Subject: plasma cutting cart with a six-axis collaborative arm

Hello,

We sell and service cutting equipment for small fabrication shops. They want a wheeled plasma cutting cart with its own six-axis collaborative robot arm and fixture table, for repeat cuts in small plates. We expect 100 carts a year. Our fitters repair them on site, so we don't want a sealed, bought-in arm.

Parked and shut, the cart must fit a bay of 1.3 by 2.2 m, pass a 2.5 m door and weigh at most 700 kg. The table stands 850 to 1,050 mm high, carries 2,500 N and takes our fixtures: 16 mm holes at 50.8 mm pitch. It must also hold plates up to 300 by 500 mm, usually 5 mm thick, for cuts up to 200 by 400 mm.

The arm carries 10 kg on an ISO 9409-1-50-4-M6 flange and repeats within 0.1 mm. It is guided by hand and stops on contact to ISO/TS 15066. Grinding dust and washing down call for IP67 on the arm.

The cart houses our 85 A air plasma unit, 234 wide, 500 long and 432 mm high, 30 kg, on its own 200 to 480 V feed. Its torch has a 35 mm barrel and an 18 mm lead. Everything else runs from a 120 V, 20 A outlet. Our extractor has a 152.4 mm (6 inch) hose. The teaching tablet, 195 by 50 by 290 mm, must lock away.

Bystanders must be shielded from the arc. Hot metal must never reach the electrics, and 10 kg of slag must come out without tools.

This is a premium product: uptime comes before price, but we won't pay for show. It will be built by a sheet-metal and machining shop that assembles by hand. At this volume there is no money for press tools or moulds.

Regards,
Purchasing

# The design

Four things share this cart and don't like each other: an arm full of electronics, 85 A of cutting current, falling slag, and people standing close by. I settle where each one goes first, and size the arm after that.

**Arc, slag and current**

The arm stands at the rear, on the cart's centreline, and the plate is cut at the front, where the operator loads it. I could bolt the arm to the table. But the table carries the cutting current, and the arm's earth wires would then be a second way back for it. So the table has a notch, and the arm stands through it on the cabinet's deck, on a 6 mm laminate pad with insulating bushes and dowels. The current runs from plate to tray rim, through a copper strap to the table, and home by the work lead.

For slag I weigh a water tray against a dry draught. Water splashes, and it has to be drained before the cart rolls. The customer owns an extractor anyway, so I take the draught. Tray, table and deck are open under the whole cut, 240 by 445 mm. Below lies a folded steel trough with a drawer 1,000 mm long. The drawer's rear end is only 24 mm high, which leaves about 18,000 mm² for air above it; the duct has 16,800. A fixed shield in front and the trough's floor behind it cover the plasma unit while the drawer is out, and a switch keeps the torch off until it is shut. The drawer stops at 700 mm. Pulling a spring plunger frees it for emptying.

Against arc light, 2 mm steel walls would add about 69 kg at the front alone (4.4 m² × 15.7 kg/m²) and block loading. A vinyl curtain on bent tube rails slides away. The front rail reaches 1,364 mm past its post. With the whole curtain at the far end, each leg carries about 67 N m, or 63 MPa in 25.4 × 3 tube.

The table is 10 mm plate, 1,016 mm wide, on 8 mm ribs 305 mm apart. The ribs run between the hole rows, so fixture pins pass them. The weakest place is the front edge, which in the middle lies 200 mm beyond the last rib. With all 2,500 N there, a 400 mm strip less eight holes sees 2,500 × 200 / 4,530 = 110 MPa, and S235 allows that. But the slag opening behind that rib and the hand slots weaken this edge further, so it needs a load test. The plate itself is clamped by six toggle clamps on a tray 190 mm high.

**Reach and torque**

The far corner of the tray's mouth is 1,147 mm from the arm's upright axis. With the torch upright, its bracket sets the flange back toward the base, so the wrist centre is about 1,000 mm from J2. Links of 710 and 540 mm give 1,250. The upper arm stands 212 mm to one side, which leaves 90 mm between the two barrels, so the forearm can fold past it with the wrist turned away.

Planetary gears would be cheaper. But five arc minutes of backlash at 1,410 mm is 2 mm at the flange, twenty times the target. I use strain wave gears, frameless motors and 19-bit encoders; one encoder step is 0.017 mm at that reach.

With the arm level and 10 kg at the flange, and link masses that are still estimates:

- J2: (6×0.36 + 8×0.71 + 4.5×1.05 + 3.5×1.33 + 10×1.41) × 9.81 = 307 N m, and the lead guide on the forearm adds about 23. Size 40 gives 370 rated and 840 peak; size 32, at 150, would fail. The motor's 2.9 N m × 160 at 80 % efficiency gives the same 370. The brake holds 4 × 160 = 640 N m.
- J3: about 112 N m against 150. Size 25, at 58, would fail.
- J4: about 27 against 58. J5: about 18 against 37. J6, with the load 100 mm off its axis: 10 against 37.
- J1 lifts nothing. It turns about 38 kg m², so 150 N m brings it to 120°/s in just over half a second. But it takes J2's 840 N m as tilt, so its size 32 gear gets a wider crossed roller bearing, 90 by 115 mm, rated for 2,400 N m at rest.

At the foot, 840 N m pulls 4 × 840 / (4 × 0.17) = 4.9 kN on the worst M8 bolt, against 12 kN of preload. In the upper arm's waist, 104 mm across with a 6 mm wall, it makes about 20 MPa.

Each joint is a cartridge with motor, gear, bearing, brake, torque sensor and encoders, built and tried on the bench. That answers the repair question: at J2 to J5 a fitter opens the covers on both sides of the joint, unplugs its leads and draws back those that pass through it, undoes the next link, takes out a ring of screws and draws the cartridge out. J6 is reached from the flange and the wrist's cover; for J1 the whole arm must first come off the cart. The torque sensors give hand guiding and the contact stop, on two channels.

**What the shop can make**

At 100 carts a year, cabinet, table and tray are laser-cut or sawn steel, folded where needed. Ribs have tabs that locate them for welding, and thin sheets have clinch nuts. The five arm links are hollow and curved. Milling can't reach inside them, so they are sand cast in A356 round one core, with machined seats. The core needs a way out and the fitter a way in; one slanted opening at each corner serves both. The covers are printed in PA12, which needs no mould. Housings, hubs and the arm's foot are turned from aluminium. I buy gears, motors, bearings, brakes, encoders, controller, casters, clamps and switches.

**Leads**

Power and signal leads run through hollow joints and are held at both ends of each cable tube, so they twist only in between. The torch lead can't follow: it is 18 mm thick, and the wrist's tube is 11 mm inside. It runs over rollers on the forearm.

**Building it**

The frame is welded and coated, then casters, isolators, controller, plasma unit and drawer go in. The table is screwed down and takes the tray. The arm is built and wired from the shoulder outward and lowered onto its dowels. Torch, guide, gantry and curtains follow, then the cabinet's wiring and a trial cut.

**Against the brief**

- Bay and door: met. 1,150 mm wide over cable hook and parked curtain, 1,945 long over the curtain rings, 2,216 high.
- Mass: met as drawn. The parts add up to about 650 kg of 700; the first cart is to be weighed. With 2,500 N on the table that is 905 kg; three of the 400 kg casters would carry it.
- Tipping: the work at the table's edge and the level arm make about 730 N m. With the front casters turned inward the cart resists with 650 × 9.81 × 0.349 = 2,225, if its mass lies near the middle.
- Table: height and holes met, 940 mm and 16 mm at 50.8; 2,500 N at the front edge is to be tested. Plates in the tray lie higher, at 1,130.
- Plates and cuts: met at full size. There are 360 mm between the clamps and 624 along the rim, and the opening is 240 by 443. Missed for small plates: the clamps' tips stand 286 mm apart, so anything narrower needs a fixture of its own. One that adjusts to all such plates must be added to the cart before release. Still to be worked out is how its jaws reach over the opening, stay clear of the cut and carry the current to the rim.
- Payload: met on torque at J1 and J3 to J6. J2 isn't shown: a load centred 100 mm past the flange makes 340 of 370 N m, on estimated masses that must be replaced by weighed ones. Flange: met, four M6 on 50 mm.
- Repeatability, hand guiding, contact stop and IP67: to be tested. At 120°/s the flange reaches 2.95 m/s, so the speed that ISO/TS 15066 allows must be worked out first.
- Plasma unit, torch, hose and locked tablet: met. Unit and tablet fit at full size, the torch collar is bored 35 mm and the duct collar is 152.4 outside. The 120 V side draws about 1 kW, or 8 A of 20.
- Slag: met. The drawer holds 5.4 litres level with its low end, about 13 kg at 2.5 kg per litre. 10 kg spread evenly lies 16 mm deep, but the catches' slots begin at 12 mm, or about 7 kg. Fine slag would leak through them onto the shield and into the trough, so a turned steel cap is welded over each slot inside the pan. The catch's nose has room in its hollow.
- Hot metal: for cuts in the tray, shield, trough and switch keep falling slag off the electrics. Missed for cuts on the open table: grid holes left of the tray lie over the work lead, and need plugs or a cover before release. Spatter thrown over the table's front is to be tested.
- Arc light: the tray's rim and the curtain cover cuts in the tray; the curtain's shade is to be tested. Missed for tall work near the table's front edge, which can shine down under the hem. A removable screen along that edge, taller than the work, must be added before release; a longer curtain would hide the emergency stop. The screen's height waits for the customer's tallest work. Its ends have still to be worked out: the curtain hangs 27 mm inside the table's sides and must slide past them, yet no light may get through between the two.
- Site repair: met by the cartridges. Uptime: the life of gears, bearings and torch lead has still to be calculated. Tooling: the castings need patterns and core boxes, which the buyer has yet to allow. Price: not costed.

The model still lacks the adjustable fixture for small plates, the plugs or cover for the grid holes over the work lead, and the screen along the table's front edge.

Some weak spots stay open. The torch lead allows less than the wrist's full range; how much must be found and set as limits. The joints have no hard stops, so software zones alone keep the arm off gantry and curtains; they must be proved safety-rated, or stops added. Nothing senses torch height, so a warped plate cuts badly; a height control must be added unless the buyer confirms flat plates. The mouths of the table's grid holes need deburring by hand before coating.

design.py (build123d, millimetres) builds the pieces and their assembly, and ends with product, the parts list, where each made piece names the folder of its shop programs. Its other words: bodies: what moves as one, the first standing still; joins: how the copies of a body hold; joints: a tree, each at 0 in the pose drawn; after: joints that move first; holds_by: the pair that keeps a setting, or hand, or load; stops: copies that meet at the end of a range; loops: pins that close a linkage; couples: gears, screws, belts and cables; cables: drawn only; order: each copy with the way it comes from, and how far; show: about six seconds of the product at work; carries: the load of its use; yearly: how many are made in a year; spec: the ratings, loads, sizes and flows of such a product; drives: what moves each axis; tools: tool points with their payload. Part 1 of 5:

FILE: design.py
"""Plasma cutting cart with a six-axis collaborative arm: cabinet, fixture table, curtain gantry, cutting tray, arm and torch."""

import math
from collections import defaultdict, namedtuple
from functools import cache
from types import SimpleNamespace as Sizes

from build123d import *


# ---------------------------------------------------------------- sizes: cabinet (x across, -y toward the open bay, z from the floor)
PLATE, WALL, PANEL, SHEET, SKIN = 10, 5, 4, 3, 2  # stock thicknesses
EDGE_BREAK, CORNER_R = 0.3, 2  # of the cut edges and corners that a hand meets; the break is drawn on the floor pan and the table top only
FLOOR_Z, DECK_Z, TOP_Z = 200, 894, 940  # upper faces of floor pan, deck and table
CAB_X, CAB_REAR, CAB_FRONT, FLOOR_BOW = 457, 686, -645, -720
SIDE_X, SIDE_FRONT, REAR_Y, BULKHEAD_Y = 412, -618, 682, -448  # outer faces of the walls
WALL_H = DECK_Z - PLATE - FLOOR_Z
UPRIGHT, UPRIGHT_Y = (40, 50, 3), (42, -593)
BAY_Y, BAY_W, BAY_Z, BAY_SCREWS = (-264, 362), 508, (290, 815), 531
BLANK_W, BLANK_PITCH, BLANK_Z, BLANKS = 552, 114.3, 310, 5
FORK_SLOT, FORK_Y, FORK_Z = (100, 32), (-58, -489), 230
STIFFENER, STIFFENER_Y = (16, 16, 904), (331, -242, -408)  # under the floor pan
LEDGE_SLOT, LEDGE_X, LEDGE_Y = (8, 70), 438, (427, -317)  # slots in the floor pan's ledges
ARCH_X, ARCH_W, ARCH_Z, ARCH_TOP = -130, 360, 570, 650
CASTER_X, CASTER_Y, CASTER_BOLTS, CASTER_PLATE = 394, (-588, 619), (76, 88), (100, 114, 6)
WHEEL_D, WHEEL_W, TRAIL = 152, 50, 45
GUARD_W, GUARD_Y, GUARD_Z, GUARD_SCREWS = 62, -656, (210, 850), (-600, (300, 760))
HOOK_Y, HOOK_Z, HOOK_W = -554, 785, 24
DUCT_D, DUCT_Z, DUCT_L = 152.4, 790, 60  # 6 inch extraction hose
CHAMBER_X, CHAMBER_Z, DRAW_X, DRAW_Y = 146, 700, 120, (-570, -125)  # downdraft chamber, and its mouth under the whole cut
DRAWER_X, DRAWER_Y, DRAWER_Z, DRAWER_L, DRAWER_RIM = 123, -584, (790, 850), 1000, 140.5  # slag drawer behind its lip
RUNNER, RUNNER_PLAY, DRAWER_OUT = 15, 1.5, 700  # the drawer's rim slides between two angles, and it is stopped when so far out
LIP_X, LIP_Y, LIP_BOW = 330, -630, -705
REAR_PORTS = {"arm": (150, 420), "bus": (-110, 420), "torch": (-212, 420), "air": (-60, 260), "mains": (300, 720), "power": (-295, 720)}  # x, z
PORT_D, GROMMET_BORE, GLAND_D = 44, 38, 25  # the torch and the leads' plugs pass through a bushing; the glands are M25
REAR_SLOTS = ((12, 45), 432, (297, 558, 819))  # size, x and heights of the slots in the rear wall's edges
# The controller's cord is 3 x 2.5 mm2. The plasma supply's is 4 x 10 mm2, for 43 A at 200 V, and takes M40
ISOLATORS = {"mains": Sizes(box=(100, 140, 80), screws=(76, 156), spigot=25, cord=10, rating="2 poles, 250 V 25 A", grams=550),
             "power": Sizes(box=(120, 190, 95), screws=(96, 206), spigot=40, cord=24, rating="3 poles, 600 V 63 A", grams=1100)}
BOND_AT, CORD_CLIPS, CORD_TAB = (-205, 630), (490, 390), 24  # x, z of the power feed's earth on the rear wall; y of the cord's clips on the floor, and the reach of their tabs
BULKHEAD_SCREWS, FLOOR_HOLE = [(ARCH_X + side * 227, ARCH_TOP) for side in (-1, 1)], (111, -602)
SUPPLY_X, SUPPLY_Y, SUPPLY_SIZE, SUPPLY_FEET = -117, -586, (234, 500, 432), (180, 380)
CONTROLLER_AT, CONTROLLER_SIZE, CONTROLLER_FEET = (150, 362), (277, 410, 370), (220, 350)
LOCKER_X, LOCKER_Y, LOCKER_TOP, DOOR_Z = (152, 405), -643, 835, (314, 727)
CHEEK = ((-508, 314), (-508, 433), (-613, 727))  # y, z: the door's side, which carries the tablet
LOCKER_SCREWS = [(x, z) for x in (200, 360) for z in (400, 660)]
LOCKER_PORT = (280, 600)
HINGE_Z, HINGE_AT, LOCK_AT, PULL_AT = (380, 670), (409, -649), (265, 340), (172, 555)
DOOR_PLATE, DOOR_PLATE_AT = (200, 56), (268, 668)
CHEEK_SCREWS, DOOR_SCREWS = [(-585, 506), (-602, 506), *[(y, z) for y in (-572, -619) for z in (340, 385)]], [(182, 382), (182, 631)]  # they close spare threads for accessories
DOOR_SWING = 217  # until it meets the cabinet's corner
BOX_X, BUTTON_X, BUTTON_Z, BOX_D = (190, 401), (232, 295, 355), 778, 90

# ---------------------------------------------------------------- sizes: table, tray and gantry
TABLE_X, TABLE_Y, TABLE_BOW = 508, 686, -790
GRID, GRID_D = 50.8, 16  # 16 mm fixture system
SKIRT_Z, SKIRT_ROWS = 840, (TOP_Z - GRID / 2, TOP_Z - 1.5 * GRID)
RIB_T, RIB_X, RIB_Y = 8, 5 * GRID, [(0.5 + 6 * k) * GRID for k in range(-2, 3)]
TAB, TAB_X, TAB_Y, TAB_Z, TAB_PLAY = 25, (3 * GRID, 9 * GRID), [(3.5 + 6 * k) * GRID for k in range(-2, 2)], 888, 0.4
NOTCH_R, NOTCH_X = 115, 95
HAND_SLOT = ((290, -700), (445, -652), 42)
TABLE_SCREWS = [(x * GRID, y * GRID) for x in (-7, 7) for y in (-10.5, -0.5, 11.5)]
TRAY_X, TRAY_Y, TRAY_L, TRAY_H, TRAY_FOOT = 236, -346, 628, 178, 25
SOLE_X, SOLE_Y, SOLE_T, SOLE_HOLES = 282, (-722, 30), 6, (508, 668)
RIM_T, RIM_MOUTH = 6, (254, 444)
TRAY_SIDE_SCREWS, TRAY_END_SCREWS, RIM_SCREWS = 265, 152, 97
TRAY_Z = TOP_Z + SOLE_T
RIM_Z = TRAY_Z + TRAY_H + RIM_T
CLAMP_X, CLAMP_PITCH, CLAMP_HOLES, CLAMP_REACH, WORK_T = 200, 194, (26, 28), 57, 5  # the spindles are set for a 5 mm plate
HANDLE_Y, HANDLE_SPAN = -703, 112
POST_Y, POST_W, POST_D, POST_TOP = 7.5 * GRID, 104, 52, 2216
BEAM_H, FOOT_T, FOOT_TIP = 102, 6, 420
STRIP_W, STRIP_Z, STRIP_SCREWS, POST_HOLES = 45, (1046, 2110), 4, (2200, 2172, 2150, 2124)
BEAM_PLATE = (260, 92)
RAIL_D, RAIL_WALL, RAIL_X, RAIL_R = 25.4, 3, 481, 102
RAIL_SLOT = 4  # sideways room of each leg in post and beam, for the bender's scatter
RAILS = {"front": (2188, -1035), "rear": (2137, 870)}  # height, and y of the run across
CURTAIN_T, CURTAIN_HEM, CURTAIN_REAR_HEM, CURTAIN_DROP = 1, 950, 905, 26
PLEAT_X, PLEAT_BACK, PLEAT_FOLD = (408, 600), 430, 10
PLEAT_Y = (301, 259, 212, 160, 109, 55, -3, -81, -167, -247)

# ---------------------------------------------------------------- sizes: arm
ARM_Y, PAD_T = 572, 6
BASE_Z = DECK_Z + PAD_T
SHOULDER_H, UPPER_ARM, FOREARM, WRIST_OFFSET, FLANGE_DROP, ARM_OFFSET = 245, 710, 540, 150, 160, 212
BASE_R, BASE_H, BASE_BOLTS, BASE_SEAT, BASE_FLAT, HARNESS_Z = 95, 80, 85, 18, 84, 13
SEAM, RIM, SEAL, STOCK, GASKET, COVER_WALL = 1, 8, 3, 2, 0.8, 3  # all but the seam
FLANGE_R, WRIST_RING = 46, 23
ISO_CIRCLE, ISO_PILOT, ISO_BOSS, ISO_PIN = 25, 31.5, 63, 6  # ISO 9409-1-50-4-M6
ADAPTER_R, ADAPTER_H, BRACKET_W, BRACKET_T = 44, 45, 50, 12
TORCH_D, TORCH_SLANT, TORCH_AT, TORCH_TIP, TORCH_TOP = 35, 22, (-101, -135), 143, 95  # 35 mm machine torch barrel; y, z from the flange
COLLAR_T, COLLAR_BACK = 28, 30
TORCH_RING, RELIEF_D, RELIEF_L = (21, 76, 86), 26, 150  # radius, from and to of the ring at the torch's top; the sleeve over the end of its lead
SADDLE_R, SADDLE_W, SADDLE_L, SADDLE_H, GUIDE_S, HOLDER_S = 52, 132, 100, 63, 225, 390  # S: along the link from its corner
GUIDE_W, GUIDE_Y, GUIDE_H, ROLLER_D, ROLLER_L, ROLLER_X = 64, (-85, 115), 66, 20, 56, 21
LEAD_D = 18

# Each joint is a cartridge about its own z: 0 where it is screwed to its casting, the motor below, the output above.
# Radii and lengths: strain wave gear; crossed roller bearing; torque sensor and link flange; frameless motor and shaft; brake and encoders
LARGE = dict(board="large", small_m=3, pin=4, posts=31, ring=26, ties=16, links=16)
SMALL = dict(board="small", small_m=2.5, pin=3, posts=23, ring=19, ties=8, links=8)
DRIVES = {
    40: Sizes(size=40, r=67.5, spline=24, circle=60, m=6, tie=90, gear=53, cup=51.5, pilot=54, boss=32, boss_t=6, bore=16, pcd=25, cup_m=8, cup_l=30, wave=20,
              inner=35, outer=50, roller=13, lip=3, flange=6, sensor=54.5, sensor_t=12, slot=5, out=48.5, grip=10, link_l=20,
              housing=53.5, stator=47, gap=32, stack=22, head=5, shaft=17.5, ball=23.5, ball_w=7, tube=13, brake=44, coil=10, peg=18, **LARGE,
              ratio=160, watts=800, torque=2.9, rated=370, peak=840, hold=4.0, bearing="6807", grams=(880, 340, 170, 350, 760, 220, 450)),
    32: Sizes(size=32, r=55, spline=20, circle=50, m=5, tie=80, gear=44, cup=41.5, pilot=44.5, boss=26, boss_t=5, bore=13, pcd=20, cup_m=6, cup_l=25, wave=16,
              inner=30, outer=45, roller=13, lip=2, flange=6, sensor=45.2, sensor_t=10, slot=5, out=41.4, grip=8, link_l=16,
              housing=44.5, stator=38, gap=26, stack=18, head=5, shaft=15, ball=21, ball_w=7, tube=12, brake=36.5, coil=8, peg=16, **LARGE,
              ratio=120, watts=400, torque=1.6, rated=150, peak=400, hold=2.4, bearing="6806", grams=(490, 170, 90, 300, 420, 135, 300)),
    25: Sizes(size=25, r=42.5, spline=14, circle=37.5, m=4, tie=70, gear=34, cup=31.5, pilot=33.5, boss=20, boss_t=4, bore=10, pcd=15, cup_m=5, cup_l=25, wave=12,
              inner=20, outer=32.5, roller=10, lip=5, flange=5, sensor=33.5, sensor_t=8, slot=4, out=30, grip=9, link_l=16,
              housing=33, stator=27.5, gap=18, stack=17, head=4, shaft=10, ball=16, ball_w=7, tube=8, brake=30, coil=6, peg=12, **SMALL,
              ratio=100, watts=200, torque=0.75, rated=58, peak=160, hold=1.0, bearing="6804", grams=(240, 75, 50, 150, 210, 70, 215)),
    20: Sizes(size=20, r=35, spline=12, circle=31, m=3, tie=60, gear=30, cup=26, pilot=27.5, boss=16, boss_t=3.5, bore=7, pcd=11, cup_m=4, cup_l=20, wave=10,
              inner=15, outer=27.5, roller=10, lip=4, flange=5, sensor=27.5, sensor_t=7, slot=4, out=24.5, grip=6, link_l=12,
              housing=27, stator=21.5, gap=14.5, stack=17, head=4, shaft=8.5, ball=13, ball_w=5, tube=6.5, brake=26.5, coil=5, peg=10, **SMALL,
              ratio=100, watts=150, torque=0.48, rated=37, peak=100, hold=0.6, bearing="6803", grams=(135, 42, 35, 120, 125, 45, 165)),
}
# J1 takes all of J2's torque as tilt. Its size 32 gear stands in a wider housing, under a 90 x 115 bearing that bears 2400 N m at rest.
DRIVES["32B"] = Sizes(**{**vars(DRIVES[32]), **dict(r=67.5, circle=62, inner=45, outer=57.5, sensor=57.3, slot=2.5, out=53.5, links=12, grams=(490, 170, 90, 330, 420, 135, 300))})
BRAKE_H, BRAKE_HUB, EAR, BOARD_T, SOCKET_R, FLAT, TUBE_WALL, TUBE_STOP = 14, 10, 2, 1.6, 3.5, 0.6, 1, 2
DISC_T, DISC_GAP, HEAD_T, STANDOFF, STUD, SET_SCREW = 3.2, 0.4, 2.5, 6, 12, (2, 6)  # encoder discs, their air gap, the read head between them, the board's posts
PLAY, PILOT, TIGHT, BOND = 0.02, 0.06, 0.005, 0.04  # a side: turned spigot, spigot in a milled bore, bearing seat (k5 and N7, between shoulders), glue line
# A rotor's ball bearings are C3. Only their inner rings are pressed; the outer rings slide in their seats, and a wave washer behind the rear one loads both.
SLIDING = 0.01  # a side, in an H7 seat
WAVE_T, WAVE_ROOM, WAVE_FREE = 0.3, 0.5, 1  # the washer's strip, fitted and free height; it is flat before the encoder's air gap closes
# The shim under each ring of an output bearing is chosen to that ring's measured width, so that the ring is pinched by NIP when the flanges close.
FITTED, NIP = 0.3, 0.03
SHIM, SEAL_GRIP = 0.2, 0.1  # friction shim; how far a rubber seal is larger than its seat
for s in DRIVES.values():
    s.z_spline, s.z_cup = s.flange + s.spline, s.flange + s.gear
    s.z_roller = s.z_cup + s.lip
    s.z_top = s.z_roller + s.roller
    s.z_clamp = s.z_top + 6
    s.z_face = s.z_clamp + 1 + s.sensor_t
    s.land = s.inner + 2  # the lip seal runs here
    s.z_wall = -5
    s.z_stack = s.z_wall - 1.5 - s.head
    s.z_room = s.z_stack - s.stack - s.head - 1.5
    s.z_rim, s.z_shield = s.z_room - 2, s.z_room - s.ball_w - 1.5
    s.z_wave, s.z_shoulder = s.flange + 1, s.z_roller - FITTED + NIP
    s.z_brake = s.z_shield - BRAKE_H
    s.z_head = s.z_brake - DISC_T - 2 * DISC_GAP
    s.z_board = s.z_head - HEAD_T - STANDOFF
    s.z_end = s.z_board - BOARD_T
    s.shield = (s.stator + s.housing) / 2  # the screws of end shield and brake
    s.lining = min(s.brake - 2.5, s.shield - 4)
    s.sleeved = s.r > DRIVES[s.size].r  # the bearing housing goes over the circular spline, which is screwed to a web in it
    s.socket = s.housing + SOCKET_R
    s.seat = s.tie - s.z_clamp + 2  # thickness of the casting's ring
BOARDS = {"large": Sizes(r=36, hole=13.6, drive=DRIVES[32], plugs=27.5, bundle=10, anchor=18), "small": Sizes(r=26.7, hole=8.6, drive=DRIVES[20], plugs=21.3, bundle=5.7, anchor=11)}
# The harness twists only in the cable tubes: it is tied to an anchor at each end of each. bundle: its radius there; anchor: that of the output anchor's screws
ANCHOR_RISE, ANCHOR_T, ANCHOR_FOOT, TONGUE_T, TIE_W, TIE_T = 4.5, 2, 2.5, 2, 2.5, 1
GAUGE_D, GAUGE_TAB, GAUGE_BACK, GAUGE_LOOP = 1.5, 315, 225, 11  # the gauges' lead: the angles at which it starts and goes back through both ties, and the height of its loop
# The sockets that every joint uses lie on the outer side of the corner, clear of the next joint's motor and board.
PLUG_ANGLES = {"bus in": 277, "bus out": 323, "encoder": 210, "gauge": 168, "light and button": 30}
EARTH_M, EARTH_ANGLE = 4, 125  # the earth screw of each link, and its place on an end shield

# Each casting is drawn with a corner at its origin and its legs along x and y. rows: (distance from the corner, radius), + along x and - along y.
# covers: the slant of the cover's plane from the y leg, its offset from the corner, and how far out its screws stand.
LINKS = {
    "Shoulder": Sizes(wall=6, legs=(122, SHOULDER_H - BASE_H), rows=[(-165, 76), (122, 76)], cover=(45, 10, 0.55), m=4),
    "Upper arm": Sizes(wall=6, legs=(ARM_OFFSET - 122, ARM_OFFSET - 130), cover=(25, 12, 0.55), m=4,
                       rows=[(-UPPER_ARM - 90, 64), (-UPPER_ARM, 64), (-590, 58), (-450, SADDLE_R), (-330, SADDLE_R), (-140, 62), (0, 76), (90, 76)]),
    "Elbow": Sizes(wall=5, legs=(130, 135), rows=[(-135, 58), (-120, 58), (0, 64), (130, 64)], cover=(45, 8, 0.55), m=4),
    "Forearm": Sizes(wall=5, legs=(76, FOREARM - 135), rows=[(-405, 58), (-295, SADDLE_R), (-160, SADDLE_R), (-70, 51), (76, 51)], cover=(45, 6, 0.42), m=3),
    "Wrist": Sizes(wall=5, legs=(WRIST_OFFSET - 76, 87), rows=[(-87, 47), (-80, 47), (0, 55), (55, 51), (74, 51)], cover=(45, 6, 0.5), m=3),
}
# joint: gear size, the casting that holds the motor and its leg, the link on the output, how far the cartridge stands past the seam, half its range, degrees a second
JOINTS = {
    "J1": Sizes(size="32B", motor="Shoulder", leg="y", output="Base", proud=50, swing=180, speed=120),
    "J2": Sizes(size=40, motor="Shoulder", leg="x", output="Upper arm", proud=36, swing=180, speed=120),
    "J3": Sizes(size=32, motor="Elbow", leg="x", output="Upper arm", proud=40, swing=270, speed=180),
    "J4": Sizes(size=25, motor="Elbow", leg="y", output="Forearm", proud=48, swing=190, speed=180),
    "J5": Sizes(size=20, motor="Forearm", leg="x", output="Wrist", proud=27, swing=180, speed=180),
    "J6": Sizes(size=20, motor="Wrist", leg="y", output="Flange", proud=63, swing=225, speed=180),
}
X, Y, Z = Vector(1, 0, 0), Vector(0, 1, 0), Vector(0, 0, 1)
FOOT = Vector(0, ARM_Y, BASE_Z)
P2 = FOOT + Z * SHOULDER_H
P3 = P2 + Z * UPPER_ARM
P5 = P3 - Y * FOREARM
P6 = P5 - X * WRIST_OFFSET
TOOL = P6 - Z * FLANGE_DROP
FRAMES = {name: Plane(at, x, x.cross(y)) for name, at, x, y in (
    ("Shoulder", P2, -X, -Z), ("Upper arm", P2 - X * ARM_OFFSET, X, Z), ("Elbow", P3, -X, -Y), ("Forearm", P5, -X, Y), ("Wrist", P6, X, -Z))}

# screws: pitch, clearance hole, cap head, key
THREADS = {2: (0.4, 2.4, 3.8, 0.9), 2.5: (0.45, 2.9, 4.5, 2), 3: (0.5, 3.4, 5.5, 2.5), 4: (0.7, 4.5, 7, 3), 5: (0.8, 5.5, 8.5, 4), 6: (1, 6.6, 10, 5), 8: (1.25, 9, 13, 6), 10: (1.5, 11, 16, 8), 12: (1.75, 13.5, 18, 10)}
PITCH, CLEAR, HEAD, KEY = ({m: row[k] for m, row in THREADS.items()} for k in range(4))
SERRATED = {4: (4.3, 8, 0.5), 6: (6.4, 11, 0.7), 8: (8.4, 15, 0.8)}  # bore, outside and thickness of DIN 6798 A lock washers
CLINCH = {4: (5.4, 7.9), 5: (6.4, 8.7)}  # shank and body of self-clinching nuts
HEXAGON = {5: (8, 3.5, 4.7), 6: (10, 4, 5.2), 10: (16, 6.4, 8.4), 12: (18, 7.5, 10.8)}  # across flats, bolt head, nut


# ---------------------------------------------------------------- features that many pieces share
UP, DOWN = (Align.CENTER, Align.CENTER, Align.MIN), (Align.CENTER, Align.CENTER, Align.MAX)
Holes = namedtuple("Holes", "face points kind d depth blind fine", defaults=[False, None])  # face: a plane that looks out of the metal; kind: drill, tap, ream, sink or counterbore; fine: a pitch


def level(z, way=1):
    """The face at height z that looks up (1) or down (-1)."""
    return Plane((0, 0, z), X, Z * way)


def facing(at, way, x=None):
    """The plane at a point that looks along a direction."""
    way = Vector(way)
    return Plane(at, x or (Y if abs(way.X) > 0.9 else X), way)


def around(r, count, start=0):
    return [(r * math.cos(a), r * math.sin(a)) for a in (math.radians(start + 360 * k / count) for k in range(count))]


def corners(w, h, at=(0, 0)):
    return [(at[0] + i * w / 2, at[1] + j * h / 2) for i in (-1, 1) for j in (-1, 1)]


def holes_at(way, points, kind, d, depth, blind=False):
    """Holes at points of one face, which looks along way."""
    face = facing(points[0], way)
    return Holes(face, [tuple(face.to_local_coords(Vector(p)))[:2] for p in points], kind, d, depth, blind)


def tap_drill(m, fine=None):
    return round(round((m - (fine or PITCH[m])) * 20 + 0.01) / 20, 2)


SINK = 2.26  # a countersink's mouth, in diameters of its ISO 10642 screw


def countersink(m):
    Cone(CLEAR[m] / 2, SINK * m / 2, (SINK * m - CLEAR[m]) / 2, align=DOWN, mode=Mode.SUBTRACT)


def drill(*patterns):
    """Cuts patterns of holes into the part that is being built."""
    for h in patterns:
        with Locations(*[h.face.location * Pos(x, y) for x, y in h.points]):
            Cylinder((CLEAR[h.d] if h.kind == "sink" else h.d) / 2, h.depth, align=DOWN, mode=Mode.SUBTRACT)
            if h.kind == "tap" and h.blind:
                Cylinder(tap_drill(h.d) / 2, h.depth + 2 * PITCH[h.d], align=DOWN, mode=Mode.SUBTRACT)
            if h.kind == "sink":
                countersink(h.d)


def block(x, y, z, mode=Mode.ADD):
    """A box between two values on each axis."""
    with Locations((sum(x) / 2, sum(y) / 2, sum(z) / 2)):
        Box(*(abs(b - a) for a, b in (x, y, z)), mode=mode)


def rod(at, way, r, length, mode=Mode.ADD):
    with Locations(facing(at, way).location):
        Cylinder(r, length, align=UP, mode=mode)


def anticlockwise(points):
    area = sum(a[0] * b[1] - b[0] * a[1] for a, b in zip(points, [*points[1:], points[0]]))
    return list(points) if area > 0 else list(points)[::-1]


def broken(profile, edge=0.3):
    """A turned profile (r, z) with its square outer edges chamfered; a third number gives a corner a chamfer of its own."""
    profile, out = anticlockwise(profile), []
    for a, b, c in zip([profile[-1], *profile], profile, [*profile[1:], profile[0]]):
        u, v = (Vector(*b[:2]) - Vector(*a[:2])).normalized(), (Vector(*c[:2]) - Vector(*b[:2])).normalized()
        size = b[2] if len(b) > 2 else edge
        cut = size and b[0] > 0 and u.cross(v).Z > 0.99
        out += [(b[0] - size * u.X, b[1] - size * u.Y), (b[0] + size * v.X, b[1] + size * v.Y)] if cut else [b[:2]]
    return out


def outline(points, plane=Plane.XY):
    """A polygon on a plane; a third number rounds a corner."""
    points, ends = anticlockwise(points), []
    for a, b, c in zip([points[-1], *points], points, [*points[1:], points[0]]):
        at, radius = Vector(*b[:2]), b[2] if len(b) > 2 else 0
        u, v = (at - Vector(*a[:2])).normalized(), (Vector(*c[:2]) - at).normalized()
        lead = radius * math.tan(math.radians(u.get_angle(v)) / 2) if radius else 0
        ends.append((at - u * lead, u, at + v * lead))
    edges = [Edge.make_tangent_arc(*corner) for corner in ends if corner[0] != corner[2]]
    edges += [Edge.make_line(a[2], b[0]) for a, b in zip(ends, [*ends[1:], ends[0]]) if a[2] != b[0]]
    return plane.location * Face(Wire(edges))


def turn(profile, edge=0.3, mode=Mode.ADD):
    """Revolves a profile (r, z) about z."""
    revolve(outline(broken(profile, edge), Plane.XZ), Axis.Z, mode=mode)


def band(r0, r1, z0, z1):
    return [(r0, z0), (r1, z0), (r1, z1), (r0, z1)]


def folded(path, t, plane=Plane.XY, radius=None):
    """The section of a folded sheet: path is one of its faces, and the metal lies on the left of it. The inside radius is one thickness."""
    path, radius, near, far = [Vector(*p) for p in path], radius or t, [], []
    for k, p in enumerate(path):
        u, v = (path[max(k, 1)] - path[max(k, 1) - 1]).normalized(), (path[min(k + 1, len(path) - 1)] - path[min(k + 1, len(path) - 1) - 1]).normalized()
        q, bend = p + Z.cross(u + v) * (t / (1 + u.dot(v))), u.cross(v).Z
        near.append((p.X, p.Y, (radius + t * (bend > 0)) * (abs(bend) > 0.01)))
        far.append((q.X, q.Y, (radius + t * (bend < 0)) * (abs(bend) > 0.01)))
    return outline(near + far[::-1], plane)


def across(y):
    """The plane of x and z at y; it looks toward -y."""
    return Plane.XZ.offset(-y)


def along(x):
    """The plane of y and z at x; it looks toward +x."""
    return Plane.YZ.offset(x)


# ---------------------------------------------------------------- standard parts
def key_socket(af, top, depth):
    with BuildSketch(level(top)) as sketch:
        RegularPolygon(af / 2, 6, major_radius=False)
    extrude(sketch.sketch, -depth, mode=Mode.SUBTRACT)


def hexagon(af, z, height):
    with BuildSketch(level(z)) as sketch:
        RegularPolygon(af / 2, 6, major_radius=False)
    extrude(sketch.sketch, height)


@cache
def make_screw(standard, m, length):
    r, tip = m / 2, min(0.12 * m, 0.6)
    shank = [(0, -length), (r - tip, -length), (r, tip - length)]
    with BuildPart() as screw:
        if standard == "ISO4762":
            turn([*shank, (r, 0), (HEAD[m] / 2, 0), (HEAD[m] / 2, m), (0, m)], 0)
            key_socket(KEY[m], m, 0.55 * m)
        elif standard == "ISO7380":
            head = (1.9 if m < 6 else 1.75) * r
            turn([*shank, (r, 0), (head, 0), (0.9 * head, 0.25 * m), (0.45 * head, 0.55 * m), (0, 0.55 * m)], 0)
            key_socket(0.6 * m, 0.55 * m, 0.35 * m)
        elif standard == "ISO10642":
            turn([*shank, (r, -0.62 * m), (1.12 * m, 0), (0, 0)], 0)
            key_socket(0.6 * m, 0, 0.35 * m)
        else:
            turn([*shank, (r, 0), (0, 0)], 0)
            hexagon(HEXAGON[m][0], 0, HEXAGON[m][1])
    return screw.part


def make_set_screw(m, length):
    with BuildPart() as screw:
        turn([(0, -length), (m / 4, -length), (m / 2, m / 4 - length), (m / 2, 0), (0, 0)], 0)
        key_socket(KEY[m], 0, 0.75 * m)
    return screw.part


@cache
def make_nut(standard, m):
    af, _, height = HEXAGON[m]
    with BuildPart() as nut:
        hexagon(af, 0, height)
        if standard == "ISO7040":
            Cylinder(0.47 * af, height + 1.5, align=UP)
        Hole(m / 2)
    return nut.part


@cache
def make_dowel(d, length):
    with BuildPart() as dowel:
        turn(band(0, d / 2, 0, length), d / 10)
    return dowel.part


@cache
def make_washer(m):
    with BuildPart() as washer:
        turn(band(m / 2 + 0.5, m, 0, 2.5), 0)
    return washer.part


def make_lock_washer(m):
    """Its teeth are drawn pressed flat"""
    bore, outside, t = SERRATED[m]
    with BuildPart() as washer:
        turn(band(bore / 2, outside / 2, 0, t), 0)
    return washer.part


def make_clinch_nut(m):
    shank, body = (d / 2 for d in CLINCH[m])
    with BuildPart() as nut:
        turn([(m / 2, -0.9), (shank, -0.9), (shank, 0), (body, 0), (body, 2), (m / 2, 2)], 0)
    return nut.part


def race(r0, r1, z0, z1, outer):
    """One ring of a rolling bearing; the rollers or balls are drawn as a ridge on the inner ring"""
    mid, z, size = (r0 + r1) / 2 + (0.03 if outer else -0.03), (z0 + z1) / 2, (r1 - r0) / 4
    edge = r1 if outer else r0
    return [(edge, z0), (mid, z0, 0), (mid, z - size, 0), (mid + size, z, 0), (mid, z + size, 0), (mid, z1, 0), (edge, z1)]


# ---------------------------------------------------------------- joint cartridges: the maker's pieces
def tie_circle(s):
    return around(s.circle, s.ties, 180 / s.ties)


def link_circle(s):
    return around(s.out, s.links, 180 / s.links)


def keeper_circle(s):
    return around(s.circle, 2, 45)


def tie_holes(s, z, depth, keeper="drill"):
    """The tie screws pass through the whole cartridge into the casting; two keepers hold it together on the bench."""
    return [Holes(level(z), tie_circle(s), "drill", CLEAR[s.m], depth), Holes(level(z), keeper_circle(s), keeper, s.m if keeper == "tap" else CLEAR[s.m], depth)]


def peg_hole(s, face, depth, tight=0, blind=False):
    """One dowel in the motor housing's flange clocks the cartridge to its casting, and the gear to both."""
    return Holes(face, [(-s.circle, 0)], "ream", s.m - 2 * tight, depth, blind)


def shield_circle(s):
    return around(s.shield, 3, 60)


SPLINE_WEB, SPLINE_RELIEF = 12, 0.15  # the web of a sleeved bearing housing, and the gap, filled with sealant, that keeps its circular spline off the motor's flange


def motor_housing(s):
    """Where the bearing housing is sleeved, the flange has room for the heads of the circular spline's screws."""
    seat, gear = s.z_wall + s.ball_w, DRIVES[s.size]
    land = [(gear.r + 0.5, s.flange, 0), (gear.r + 0.5, s.flange - SPLINE_RELIEF), (s.pilot + PLAY, s.flange - SPLINE_RELIEF)] if s.sleeved else [(s.pilot + PLAY, s.flange)]
    profile = [(s.r, 0), (s.r, s.flange), *land, (s.pilot + PLAY, s.flange - 1.5), (s.ball - 1.5, s.flange - 1.5), (s.ball - 1.5, seat), (s.ball + SLIDING, seat),
               (s.ball + SLIDING, s.z_wall, 0.5), (s.stator - 1.2, s.z_wall), (s.stator - 1.2, s.z_stack), (s.stator + BOND, s.z_stack), (s.stator + BOND, s.z_rim),
               (s.housing - PILOT, s.z_rim, 0.5), (s.housing - PILOT, 0)]
    holes = [*tie_holes(s, s.flange, s.flange, "tap"), peg_hole(s, level(s.flange), s.flange, TIGHT), Holes(level(s.z_rim, -1), shield_circle(s), "tap", s.small_m, 9, True)]
    return profile, holes + [Holes(level(s.flange), tie_circle(gear), "drill", HEAD[s.m] + 0.5, s.flange)] * s.sleeved


LEAD_NOTCH = (6, 7)  # width and depth of the notch for the motor's leads


@cache
def make_motor_housing(size):
    s = DRIVES[size]
    profile, holes = motor_housing(s)
    with BuildPart() as housing:
        turn(profile)
        drill(*holes)
        block((-LEAD_NOTCH[0] / 2, LEAD_NOTCH[0] / 2), (s.stator - 1, s.housing + 1), (s.z_rim, s.z_rim + LEAD_NOTCH[1]), Mode.SUBTRACT)
    return housing.part


def end_shield(s):
    seat = s.z_room - s.ball_w - WAVE_ROOM
    profile = [(s.ball + SLIDING, s.z_room), (s.stator + BOND - PILOT, s.z_room), (s.stator + BOND - PILOT, s.z_rim), (s.housing - 0.2, s.z_rim), (s.housing - 0.2, s.z_shield),
               (s.ball - 1.5, s.z_shield), (s.ball - 1.5, seat), (s.ball + SLIDING, seat)]
    earth = Holes(level(s.z_rim), around(s.shield, 1, EARTH_ANGLE), "tap", EARTH_M, s.z_rim - s.z_shield)  # for the shoulder and the elbow
    return profile, [Holes(level(s.z_rim), shield_circle(s), "drill", CLEAR[s.small_m], s.z_rim - s.z_shield)] + [earth] * (s.size == 32)


def rotor_shaft(s, stock=0):
    """The magnet rotor stops on the middle shoulder. stock: what is left on the seats for the grinder."""
    seat, collar, bore = s.shaft + TIGHT + stock, s.shaft + 1.5, s.tube + 0.5
    (_, front), (rear, _) = shaft_flats(s)
    return [(bore, rear), (seat, rear, 0.3 + stock), (seat, s.z_room), (collar, s.z_room), (collar, s.z_stack), (collar + 1.5, s.z_stack), (collar + 1.5, s.z_wall - 2), (collar, s.z_wall - 2),
            (collar, s.z_wall), (seat, s.z_wall), (seat, front, 0.3 + stock), (bore, front)], []


def shaft_flats(s):
    """From and to along z: a flat drives the wave generator, another the brake's hub and the encoder disc. Each hub stops on the end of its flat."""
    return (s.z_wave, s.z_wave + s.wave), (s.z_head + DISC_GAP, s.z_shield - 0.5)


def keyed_hub(s, profile, low, top, holes=()):
    """A bought hub with a D bore for the rotor shaft."""
    with BuildPart() as hub:
        turn(profile, 0)
        half = math.sqrt((s.shaft + BOND) ** 2 - (s.shaft - FLAT + PLAY) ** 2)
        block((-half, half), (s.shaft - FLAT + PLAY, s.shaft + 1), (low, top))
        drill(*holes)
    return hub.part


def bearing_housing(s):
    """Its joint faces, and those of the circular spline, are closed with anaerobic flange sealant."""
    seat, top = s.outer - TIGHT, s.z_top + 1
    if s.sleeved:
        gear, low, bore, web = DRIVES[s.size], s.flange, s.pilot + PLAY, s.z_spline + SPLINE_WEB
        inside = [(s.outer - 2.5, s.z_shoulder), (s.outer - 2.5, web), (bore, web), (bore, s.z_spline), (gear.r + 0.5, s.z_spline), (gear.r + 0.5, low)]
        more = [peg_hole(s, level(low, -1), s.peg / 2, blind=True), Holes(level(s.z_spline, -1), tie_circle(gear), "tap", s.m, SPLINE_WEB)]
    else:
        low, bore = s.z_spline, s.pilot + PLAY
        inside, more = [(s.outer - 3, s.z_shoulder), (s.outer - 3, s.z_cup - 1), (bore, s.z_cup - 1), (bore, low)], []
    return [(s.r, low), (s.r, top), (seat, top, 0.5), (seat, s.z_shoulder), *inside], tie_holes(s, top, top - low) + more


def clamp_ring(s):
    z = s.z_top
    profile = [(s.land + 2.5, z + 1), (s.outer - 3, z + 1), (s.outer - 3, z), (s.outer - PLAY, z), (s.outer - PLAY, z + 1), (s.r, z + 1), (s.r, s.z_clamp),
               (s.land + 4, s.z_clamp), (s.land + 4, z + 2), (s.land + 2.5, z + 2)]
    return profile, tie_holes(s, s.z_clamp, 5)


def output_hub(s):
    low, top = s.z_cup + SHIM, s.z_top - 3 - SHIM
    profile = [(s.bore, low), (s.boss + PLAY, low), (s.boss + PLAY, s.z_cup - 1.5), (s.inner + 4, s.z_cup - 1.5), (s.inner + 4, s.z_shoulder),
               (s.inner + TIGHT, s.z_shoulder), (s.inner + TIGHT, top, 0.5), (s.bore, top)]
    return profile, [Holes(level(top), around(s.pcd, 8, 22.5), "drill", CLEAR[s.cup_m], top - low)]


def torque_sensor(s):
    """The cable tube stops on the lip of its bore, whose chamfer spares the harness."""
    low, disc, rim, stop, lip = s.z_top - 3, s.z_clamp + 1, s.land + 0.5 + s.slot, s.z_face - 1 - TUBE_STOP, s.tube - TUBE_WALL
    profile = [(s.tube + PLAY, low), (s.inner - PLAY, low), (s.inner - PLAY, s.z_top), (s.land, s.z_top), (s.land, disc), (s.sensor - PILOT, disc),
               (s.sensor - PILOT, s.z_face), (rim, s.z_face), (rim, s.z_face - 1), (lip, s.z_face - 1, 1), (lip, stop), (s.tube + PLAY, stop)]
    thread = s.z_cup - s.boss_t + s.cup_l - low + 1.6 * PITCH[s.cup_m]
    return profile, [Holes(level(s.z_face), link_circle(s), "tap", s.m, s.sensor_t), Holes(level(s.z_face), [(s.out, 0)], "ream", s.pin - 2 * TIGHT, s.sensor_t),
                     Holes(level(low, -1), around(s.pcd, 8, 22.5), "tap", s.cup_m, thread, True), anchor_threads(s)]


def anchor_threads(s):
    return Holes(level(s.z_face - 1), around(BOARDS[s.board].anchor, 2), "tap", s.small_m, 6.5, True)


def sensor_slots(s):
    """Eight arc slots leave eight spokes, which carry the strain gauges: radius, and the start and end of each in degrees."""
    r = s.land + 0.5 + s.slot / 2 - 0.2
    spoke = math.degrees((s.slot + 1.6 * s.m) / r) / 2
    return r, [(45 * k + 22.5 + spoke, 45 * k + 67.5 - spoke) for k in range(8)]


def turned_piece(profile, holes):
    with BuildPart() as piece:
        turn(profile)
        drill(*holes)
    return piece.part


def make_end_shield(size):
    return turned_piece(*end_shield(DRIVES[size]))


def make_rotor_shaft(size):
    s = DRIVES[size]
    with BuildPart() as shaft:
        turn(rotor_shaft(s)[0])
        for span in shaft_flats(s):
            block((-s.shaft, s.shaft), (s.shaft - FLAT, s.shaft + 1), span, Mode.SUBTRACT)
    return shaft.part


def make_bearing_housing(size):
    return turned_piece(*bearing_housing(DRIVES[size]))


def make_clamp_ring(size):
    return turned_piece(*clamp_ring(DRIVES[size]))


def make_output_hub(size):
    return turned_piece(*output_hub(DRIVES[size]))


def make_torque_sensor(size):
    s = DRIVES[size]
    (profile, holes), (r, slots) = torque_sensor(s), sensor_slots(s)
    with BuildPart() as sensor:
        turn(profile)
        drill(*holes)
        with BuildSketch(level(s.z_face)):
            for start, end in slots:
                SlotArc(Edge.make_circle(r, start_angle=start, end_angle=end), s.slot)
        extrude(amount=-s.sensor_t, mode=Mode.SUBTRACT)
    return sensor.part


TUBE_LEAD, TUBE_EDGE = (0.5, 1.5), 0.3  # depth and length of the lead that opens the seal's lip; the chamfer of the other end


def make_cable_tube(size):
    """It turns with the output, brings that angle to the encoder, and keeps the harness off the rotor.
    It is ground to h6: the gear's inner seal runs on it, and a bush carries its rear end."""
    s = DRIVES[size]
    bore, top, (depth, length) = s.tube - TUBE_WALL, s.z_face - 1 - TUBE_STOP, TUBE_LEAD
    with BuildPart() as tube:
        turn([(bore, s.z_end), (s.tube - depth, s.z_end), (s.tube, s.z_end + length), (s.tube, top, TUBE_EDGE), (bore, top)], 0)
    return tube.part


def make_board_anchor(kind):
    """Three legs stand on the board's posts and pass over its parts; the harness is tied to the tongue on their ring."""
    b, m = BOARDS[kind], BOARDS[kind].drive.small_m
    with BuildPart() as anchor:
        with BuildSketch(level(ANCHOR_RISE)):
            Circle(b.bundle + 3)
            with PolarLocations(b.drive.posts / 2, 3):
                Rectangle(b.drive.posts, 2 * m - 1)
            Circle(b.bundle, mode=Mode.SUBTRACT)
        extrude(amount=-ANCHOR_T)
        with PolarLocations(b.drive.posts, 3):
            Cylinder(m + 0.2, ANCHOR_RISE, align=UP)
        tie_tongue(b, level(ANCHOR_RISE))
        drill(Holes(level(ANCHOR_RISE), around(b.drive.posts, 3), "drill", CLEAR[m], ANCHOR_RISE))
    return anchor.part


def tie_tongue(b, face):
    """It stands on a face, on the +x side of the bundle; a lip at its end keeps the tie on."""
    for low, high, lip in ((0, TIE_W + 1, 0), (TIE_W + 1, TIE_W + 2.2, TIE_T)):
        with BuildSketch(face.offset(low)) as section:
            with Locations((TONGUE_T / 2, 0)):
                Circle(b.bundle + TONGUE_T / 2 + lip)
            Circle(b.bundle, mode=Mode.SUBTRACT)
            Rectangle(2 * b.bundle, 1.2 * b.bundle, align=(Align.MIN, Align.CENTER), mode=Mode.INTERSECT)
        extrude(section.sketch, high - low)


def make_output_anchor(kind):
    """Its foot is screwed to the hub of the torque sensor. Its ring keeps the harness off the bore's edge, and the harness is tied to its tongue."""
    b, m = BOARDS[kind], BOARDS[kind].drive.small_m
    ears = around(b.anchor, 2, 90)
    with BuildPart() as anchor:
        with BuildSketch():
            Circle(b.anchor + m - 0.1)
            Rectangle(4 * b.anchor, 4 * b.anchor, align=(Align.MIN, Align.CENTER), mode=Mode.INTERSECT)
            Circle(b.bundle + 2)
            with Locations(*ears):
                Circle(m - 0.1)
            Circle(b.bundle, mode=Mode.SUBTRACT)
        extrude(amount=ANCHOR_FOOT)
        tie_tongue(b, level(ANCHOR_FOOT))
        drill(Holes(level(ANCHOR_FOOT), ears, "drill", CLEAR[m], ANCHOR_FOOT))
    return anchor.part


def make_cable_tie(kind):
    """It lies round a tongue and the bundle, and is pulled tight on a wrap of silicone tape; the wrap isn't drawn"""
    b = BOARDS[kind]
    r = b.bundle + TONGUE_T / 2
    with BuildPart() as tie:
        with BuildSketch():
            with Locations((TONGUE_T / 2, 0)):
                Circle(r + TIE_T)
                with Locations((-r - 1.5, 0)):
                    Rectangle(3, 4)  # its head
                Circle(r, mode=Mode.SUBTRACT)
        extrude(amount=TIE_W)
    return tie.part


def make_joint_board(kind):
    b = BOARDS[kind]
    with BuildPart() as board:
        with BuildSketch():
            Circle(b.r)
            Circle(b.hole, mode=Mode.SUBTRACT)
            with Locations(*around(b.drive.posts, 3)):
                Circle(b.drive.small_m / 2 + 0.1, mode=Mode.SUBTRACT)
        extrude(amount=BOARD_T)
    return board.part


# ---------------------------------------------------------------- joint cartridges: bought units
def make_stator(size):
    s = DRIVES[size]
    low, top = s.z_stack - s.stack, s.z_stack
    with BuildPart() as stator:
        turn([(s.gap + 0.2, low, 0), (s.gap + 1, low), (s.gap + 1, low - s.head, 1), (s.stator - 2, low - s.head, 1), (s.stator - 2, low), (s.stator, low), (s.stator, top),
              (s.stator - 2, top), (s.stator - 2, top + s.head, 1), (s.gap + 1, top + s.head, 1), (s.gap + 1, top), (s.gap + 0.2, top, 0)])
        block((-2.5, 2.5), (s.stator - 4, s.socket), (low - s.head + 1, low - 2))
        rod((0, s.socket + 0.2, low - 2), -Z, SOCKET_R, low - 2 - s.z_shield)  # keyed socket for the motor cable, which also feeds the brake
    return stator.part


def make_rotor(size):
    s = DRIVES[size]
    return turned_piece(band(s.shaft + 1.5 + BOND, s.gap - 0.2, s.z_stack - s.stack, s.z_stack), [])


def make_ball_bearing(size, outer):
    s = DRIVES[size]
    return turned_piece(race(s.shaft, s.ball, 0, s.ball_w, outer), [])


WAVES = {20: (4, 35), 25: (5, 45), 32: (6, 35), 40: (7, 50)}  # a washer's waves, and its newtons as fitted


def make_wave_washer(size):
    """It lies about z = 0, and is drawn at its free height."""
    s, rise, points = DRIVES[size], (WAVE_FREE - WAVE_T) / 2, 6 * WAVES[size][0]
    rims = [Edge.make_spline([(x, y, rise * math.cos(k * math.pi / 3) - WAVE_T / 2) for k, (x, y) in enumerate(around(r, points))], periodic=True) for r in (s.ball - 1.8, s.ball - 0.2)]
    with BuildPart() as washer:
        add(Solid.extrude(Face.make_surface_from_curves(*rims), Z * WAVE_T))
    return washer.part


def make_roller_bearing(size, outer):
    s = DRIVES[size]
    return turned_piece(race(s.inner, s.outer, s.z_roller, s.z_top, outer), [])


TUBE_SEAL_W = 4


def make_wave_generator(size):  # an oval cam in a thin bearing; it is drawn round, and both splines without their teeth
    """Its hub has the seat for the seal on the cable tube."""
    s = DRIVES[size]
    low, top, r, bore, hub = s.z_wave, s.z_wave + s.wave, s.cup - 0.9, s.shaft + BOND, s.shaft + 4
    profile = [(bore, low), (r, low, 0.3), (r, top, 0.3), (0.78 * r, top), (0.78 * r, low + s.wave / 2), (hub, low + s.wave / 2), (hub, top + TUBE_SEAL_W),
               (s.shaft + 1.5, top + TUBE_SEAL_W, 0.3), (s.shaft + 1.5, top), (bore, top)]
    return keyed_hub(s, profile, low, top)


def make_tube_seal(size):
    """It keeps the gear's grease out of the hollow rotor shaft; its lip has a cone on each side, and is drawn unsqueezed."""
    s = DRIVES[size]
    z, rim, lip = s.z_wave + s.wave, s.shaft + 1.5 + SEAL_GRIP, s.tube - 2 * SEAL_GRIP
    with BuildPart() as seal:
        turn([(rim, z, 0.3), (rim, z + TUBE_SEAL_W), (rim - 1, z + TUBE_SEAL_W), (rim - 1, z + 1.2), (s.tube + 1.6, z + 1.2), (s.tube + 1.2, z + 3.8), (s.tube + 0.5, z + 3.8),
              (lip, z + 2.6), (lip, z + 2), (s.tube + 0.8, z)], 0)
    return seal.part


def make_bearing_shim(size, outer):
    s = DRIVES[size]
    with BuildPart() as shim:
        turn(band(*((s.outer - 2.5, s.outer - 0.1) if outer else (s.inner + 0.1, s.inner + 3)), s.z_roller - FITTED, s.z_roller), 0)
    return shim.part


def make_flexspline(size):
    s = DRIVES[size]
    low, floor = s.flange + 0.5, s.z_cup - 2
    profile = [(s.cup - 0.8, low, 0), (s.cup, low, 0), (s.cup, floor, 0.5), (s.boss, floor), (s.boss, s.z_cup), (s.bore, s.z_cup, 0), (s.bore, s.z_cup - s.boss_t, 0),
               (s.boss, s.z_cup - s.boss_t, 0), (s.boss, floor - 0.8), (s.cup - 0.8, floor - 0.8)]
    return turned_piece(profile, [Holes(level(s.z_cup), around(s.pcd, 8, 22.5), "drill", CLEAR[s.cup_m], s.boss_t)])


def make_friction_shim(size):
    """One lies on each face of the output hub: with them the eight screws pass twice the gear's peak torque."""
    s = DRIVES[size]
    with BuildPart() as shim:
        turn(band(s.bore, min(s.boss, s.inner) - 0.6, 0, SHIM), 0)
        drill(Holes(level(SHIM), around(s.pcd, 8, 22.5), "drill", CLEAR[s.cup_m], SHIM))
    return shim.part


def make_circular_spline(size):
    """Its spigot centres it, so its dowel stands in a radial slot and takes torque only."""
    s = DRIVES[size]
    profile = [(s.cup + 0.2, s.flange - 1.2, 0), (s.pilot, s.flange - 1.2), (s.pilot, s.flange), (s.r, s.flange), (s.r, s.z_spline), (s.pilot, s.z_spline),
               (s.pilot, s.z_spline + 2), (s.cup + 0.2, s.z_spline + 2, 0)]
    with BuildPart() as spline:
        turn(profile)
        drill(*tie_holes(s, s.z_spline, s.spline))
        with BuildSketch(level(s.z_spline)):
            with Locations((-s.circle, 0)):
                SlotCenterToCenter(0.6, s.m)
        extrude(amount=-s.spline, mode=Mode.SUBTRACT)
    return spline.part


def brake_threads(s):
    return Holes(level(s.z_brake, -1), around(s.posts, 3), "drill", s.small_m, 7)


def make_brake_body(size):
    """A flat brake: the end shield's screws hold it by three ears, and its back is tapped for the encoder."""
    s = DRIVES[size]
    z, bore, slot = s.z_shield, s.shaft + 3, s.lining + 0.5
    with BuildPart() as body:
        turn([(bore, z), (s.brake, z), (s.brake, s.z_brake, 0.5), (bore, s.z_brake), (bore, z - 4.2), (slot, z - 4.2), (slot, z - 1.8), (bore, z - 1.8)], 0)
        with BuildSketch(level(z - EAR)):
            with PolarLocations(s.shield - 3.6, 3, 60):
                SlotOverall(12, 7)
            Circle(slot + 0.5, mode=Mode.SUBTRACT)
        extrude(amount=EAR)
        with BuildSketch(level(z - EAR)):
            with PolarLocations(s.shield + 3, 3, 60):
                SlotCenterToCenter(6, HEAD[s.small_m] + 1)
        extrude(amount=-BRAKE_H, mode=Mode.SUBTRACT)
        drill(Holes(level(z), shield_circle(s), "drill", CLEAR[s.small_m], EAR), brake_threads(s))
    return body.part


def make_brake_disc(size):
    s = DRIVES[size]
    z, bore, hub, end = s.z_shield, s.shaft + BOND, s.shaft + 2.5, s.z_shield - BRAKE_HUB
    return keyed_hub(s, [(bore, z - 0.5), (hub, z - 0.5), (hub, z - 2), (s.lining, z - 2), (s.lining, z - 4), (hub, z - 4), (hub, end), (bore, end)], end, z - 0.5)


# The encoder is inductive, so it has no magnets. A disc lies on each face of its read head, whose two sets of coils have a screen between them.
def disc_screw(s, motor):
    """The radial thread for the set screw of an encoder disc."""
    z = s.z_head + DISC_GAP + DISC_T / 2 if motor else s.z_head - HEAD_T - DISC_GAP - DISC_T / 2
    return holes_at(Y, [(0, s.ring, z)], "drill", SET_SCREW[0], s.ring - (s.shaft - FLAT if motor else s.tube - 0.1))


def make_motor_ring(size):
    """Its hub holds the brake's hub against the end of the flat."""
    s = DRIVES[size]
    low, top, bore, hub = s.z_head + DISC_GAP, s.z_shield - BRAKE_HUB, s.shaft + BOND, s.shaft + 2.5
    return keyed_hub(s, [(bore, low), (s.ring, low), (s.ring, low + DISC_T), (hub, low + DISC_T), (hub, top), (bore, top)], low, top, [disc_screw(s, True)])


def make_output_ring(size):
    s = DRIVES[size]
    top = s.z_head - HEAD_T - DISC_GAP
    return turned_piece(band(s.tube + PLAY, s.ring, top - DISC_T, top), [disc_screw(s, False)])


def make_read_head(size):
    s = DRIVES[size]
    low = s.z_head - HEAD_T
    with BuildPart() as head:
        turn(band(s.tube + 1.5, BOARDS[s.board].r, low, s.z_head))
        with Locations(*[(x, y, s.z_head) for x, y in around(s.posts, 3)]):
            Cylinder(s.small_m, s.z_brake - s.z_head, align=UP)
        drill(Holes(level(s.z_brake), around(s.posts, 3), "drill", CLEAR[s.small_m], s.z_brake - low))
    return head.part


def make_tube_bush(size):
    """It centres the read head on the cable tube and carries the tube's end; the output disc is pushed up to its flange, which sets the air gap."""
    s = DRIVES[size]
    low, bore, seat, flange = s.z_head - HEAD_T, s.tube + 0.03, s.tube + 1.5 + PLAY, DISC_GAP - 0.05
    with BuildPart() as bush:
        turn([(bore, s.z_head), (seat, s.z_head, 0.3), (seat, low), (seat + 1.5, low), (seat + 1.5, low - flange), (bore, low - flange)], 0)
    return bush.part


def make_lip_seal(size):
    s = DRIVES[size]
    z, rim, lip = s.z_top + 2, s.land + 4 + SEAL_GRIP, s.land - 2 * SEAL_GRIP
    with BuildPart() as seal:
        turn([(rim, z, 0.3), (rim, z + 4), (s.land + 0.8, z + 4), (lip, z + 2), (lip, z + 1), (s.land + 1.2, z + 1), (s.land + 1.8, z + 2.8), (s.land + 2.8, z + 2.8), (s.land + 2.8, z)], 0)
    return seal.part


SLEEVE_T, SLEEVE_SQUEEZE = 0.5, 0.15

def make_harness_sleeve(size):
    """It keeps the harness off the cable tube's cut edge, and is drawn unsqueezed."""
    s = DRIVES[size]
    bore, grip = s.tube - TUBE_WALL - SLEEVE_T, s.tube - TUBE_WALL + SLEEVE_SQUEEZE
    with BuildPart() as sleeve:
        turn([(bore, s.z_end - 1.5), (s.tube, s.z_end - 1.5), (s.tube, s.z_end), (grip, s.z_end), (grip, s.z_end + 8), (bore, s.z_end + 8)], 0)
    return sleeve.part


def make_gauge_ring(size):
    """A flexible circuit with two bridges of four strain gauges, bonded over alternate spokes; its lead starts from the tab beside the tube."""
    s = DRIVES[size]
    with BuildPart() as ring:
        with BuildSketch(level(s.z_face - 1)):
            Circle(s.land - 1)
            Circle(s.land - 3.5, mode=Mode.SUBTRACT)
            with PolarLocations(s.land + s.slot / 2 - 1.5, 8, 22.5):
                Rectangle(s.slot + 2, 3)
            with PolarLocations(s.tube + 1.5, 1, GAUGE_TAB):
                Rectangle(s.land - s.tube - 3.5, 2.5, align=(Align.MIN, Align.CENTER))
        extrude(amount=0.5)
    return ring.part


def make_standoff(m):
    with BuildPart() as standoff:
        hexagon(m + 2, 0, STANDOFF)
        Cylinder(m / 2, STUD, align=DOWN)
        drill(Holes(level(STANDOFF), [(0, 0)], "drill", m, STANDOFF - 1))
    return standoff.part


def make_seam_seal(r):
    """A face seal in the mouth of the motor's casting; its lip runs on the end of the next link, and is drawn unsqueezed."""
    lip = SEAM + 0.25
    with BuildPart() as seal:
        turn([(r - RIM + 0.3, -SEAL), (r - RIM + SEAL + SEAL_GRIP, -SEAL), (r - RIM + SEAL + SEAL_GRIP, 0), (r - RIM + SEAL - 0.4, lip), (r - RIM + SEAL - 1.2, lip), (r - RIM + 0.3, -1)], 0)
    return seal.part


# ---------------------------------------------------------------- the arm's skin
def radius_at(rows, s):
    """The radius at s, on a curve that passes through the rows and never overshoots them."""
    rates = [(b[1] - a[1]) / (b[0] - a[0]) for a, b in zip(rows, rows[1:])]
    slopes = [0, *(2 * p * q / (p + q) if p * q > 0 else 0 for p, q in zip(rates, rates[1:])), 0]
    for (s0, r0), (s1, r1), p, q in zip(rows, rows[1:], slopes, slopes[1:]):
        if s0 <= s <= s1:
            t, h = (s - s0) / (s1 - s0), s1 - s0
            return r0 + (r1 - r0) * t * t * (3 - 2 * t) + h * t * (1 - t) * ((1 - t) * p - t * q)
    return rows[0 if s < rows[0][0] else -1][1]


def hoop(ball, r, s, end=None):
    """The section at s from a corner of radius ball. Sections lean toward the mitre as they near it: the outer side closes as a sphere, the inner as a blended crease.
    end: the y of a second corner, mirrored."""
    far, points = abs(s), []
    lean, fill = max(1 - far / (3 * ball), 0) ** 2, max(1 - far / (0.6 * ball), 0) ** 2 * ball / 16
    for k in range(11):
        side, z = r * math.cos(k * math.pi / 10), r * math.sin(k * math.pi / 10)
        if side > 0:
            side += fill * side / r
        elif far + side * lean < 0:
            side = -(math.sqrt(side**2 * (1 + lean**2) - far**2) + far * lean) / (1 + lean**2)
        x, y = (far + side * lean, side) if s > 0 else (side, far + side * lean)
        points.append((x, y if end is None else end - y, z))
    step = r * math.pi / 10
    return Wire([Edge.make_spline([(x, y, way * z) for x, y, z in points][::way], [Z * (way * step / pace), Z * (-way * step / pace)], parameters=[pace * k for k in range(11)], scale=False)
                 for way, pace in ((1, 1), (-1, 2))])


def stations(ball, end):
    out = [ball / 8]
    while out[-1] < end:
        out.append(out[-1] + ball / 4 * (1 + min(max(out[-1] / ball - 2, 0) * 0.4, 1)))
    return out


@cache
def skin(name, wall=0):
    """A link's body, or the room under a wall of that thickness; it runs on past the seams."""
    link = LINKS[name]
    radius, ball = lambda s: radius_at(link.rows, s) - wall, radius_at(link.rows, 0)
    hoops = [hoop(ball, radius(s), s) for s in stations(ball, 3 * ball)[::-1]]
    if name == "Upper arm":
        top, low = radius_at(link.rows, -UPPER_ARM), stations(ball, UPPER_ARM / 2)
        hoops += [hoop(ball, radius(-s), -s) for s in low]
        hoops += [hoop(top, radius(s - UPPER_ARM), -s, UPPER_ARM) for s in stations(top, UPPER_ARM / 2)[::-1] if UPPER_ARM - s > low[-1] + top / 4]
        hoops += [hoop(top, top - wall, s, UPPER_ARM) for s in stations(top, 3 * top)]
    else:
        hoops += [hoop(ball, radius(-s), -s) for s in stations(ball, max(3 * ball, link.legs[1] + 60))]
    return Solid.make_loft(hoops)


def seam_of(joint):
    """Where a joint's seam lies on the casting that holds its motor: the distance from the corner, and the barrel's radius."""
    j = JOINTS[joint]
    link = LINKS[j.motor]
    far = link.legs[j.leg == "y"]
    return far, radius_at(link.rows, far if j.leg == "x" else -far)


def cartridge(joint, link=None):
    """The frame of a joint's cartridge, in the product or in a link's own coordinates. Its y points to the outer side of the corner."""
    j = JOINTS[joint]
    way, outer = (X, -Y) if j.leg == "x" else (Y, -X)
    place = FRAMES[j.motor].location * Plane(way * (seam_of(joint)[0] + j.proud - DRIVES[j.size].z_face), outer.cross(way), way).location
    return Plane(FRAMES[link].location.inverse() * place if link else place)


def covers(name):
    """For each corner of a link, the plane on which its cover lies, and the places of the cover's four screws on it."""
    link, out = LINKS[name], []
    slant, offset, spread = link.cover
    c, s = math.cos(math.radians(slant)), math.sin(math.radians(slant))
    for y0, way in [(0, 1), (UPPER_ARM, -1)][:1 + (name == "Upper arm")]:
        normal, ball = Vector(-c, -s * way), radius_at(link.rows, -y0)
        plane, points = Plane(Y * y0 + normal * offset, Z, normal), []
        far = (spread * ball * c - offset) / s
        for r, leg in ((radius_at(link.rows, -y0 + way * ball / 2), "x"), (radius_at(link.rows, -y0 - way * (far + ball / 3)), "y")):
            side = spread * r
            x, y = ((side * s - offset) / c, -side) if leg == "x" else (-side, (side * c - offset) / s)
            height = math.sqrt((r - link.m - 4.5) ** 2 - side**2)
            points += [tuple(plane.to_local_coords(Vector(x, y0 + way * y, z)))[:2] for z in (-height, height)]
        out.append((plane, points))
    return out


def ports(name):
    """Each joint that a casting takes part in: its frame, its sizes, the barrel's radius, the height of the seam in that frame, and whether the motor is on this side."""
    return [Sizes(joint=joint, frame=cartridge(joint, name), s=DRIVES[j.size], r=seam_of(joint)[1], wall=LINKS[name].wall, z=DRIVES[j.size].z_face - j.proud, motor=j.motor == name)
            for joint, j in JOINTS.items() if name in (j.motor, j.output)]


def mouth(p):
    """The plane of a casting's end at a port, looking out of it."""
    if p.joint == "J6":
        return p.frame
    return p.frame.offset(p.z - SEAM / 2) if p.motor else Plane(p.frame.origin + p.frame.z_dir * (p.z + SEAM / 2), p.frame.x_dir, -p.frame.z_dir)


def ring_solid(frame, profile):
    with BuildPart() as ring:
        turn(profile, 0)
    return frame.location * ring.part


def cast_rings(p):
    """What stands into a casting's room at a port, as cast: the rim of its mouth, and the ring that the screws go into or through."""
    s, r, room = p.s, p.r - 1, p.r - p.wall - 3
    blend = 1 if p.joint == "J5" and p.motor else r - room  # the screws of J4 pass close behind the ring of J5

    def web(bore, low, top):
        return [(bore, top), (room, top), (r, top + r - room), (r, low - blend), (room, low), (bore, low)]

    if p.motor:
        rim = [(p.r - RIM - STOCK, p.z + 8), (r, p.z + 8), (r, p.z - 18), (p.r - RIM - STOCK, p.z - 8)]
        ring = web(s.housing - STOCK, -s.seat, STOCK + 3 * (p.joint == "J6"))
    else:
        rim = [(p.r - RIM - STOCK, p.z - 8), (r, p.z - 8), (r, p.z + 18), (p.r - RIM - STOCK, p.z + 8)]
        ring = web(link_bore(s) - STOCK, s.z_face - 2, s.z_face + s.grip + STOCK)
    return [ring_solid(p.frame, profile) for profile in ([ring] if p.joint == "J6" else [rim, ring])]


def link_bore(s):
    return round(s.out - HEAD[s.m] / 2 - 1)


def port_cuts(p):
    """The round cuts at a port, as (radius, from, to) in depth below the casting's end; the last of an output's is the spot face behind its flange."""
    s = p.s
    if p.joint == "J6":
        return [(s.housing, 0, s.seat + 1)]
    if p.motor:
        face = p.z - SEAM / 2
        return [(p.r - RIM + SEAL, 0, SEAL), (p.r - RIM, 0, 16), (s.r + 0.5, 0, face), (s.housing, face, face + s.seat + 1)]
    face = s.z_face - p.z - SEAM / 2
    return [(p.r - RIM, 0, 16), (s.sensor, face - 3, face), (link_bore(s), face, face + s.grip + 3), (s.out + HEAD[s.m] / 2 + 1, face + s.grip, face + s.grip + 4)]


def earth_spot(s):
    """The earth screw on the back of a link's flange, opposite the dowel."""
    return 0.5 - s.out, 0
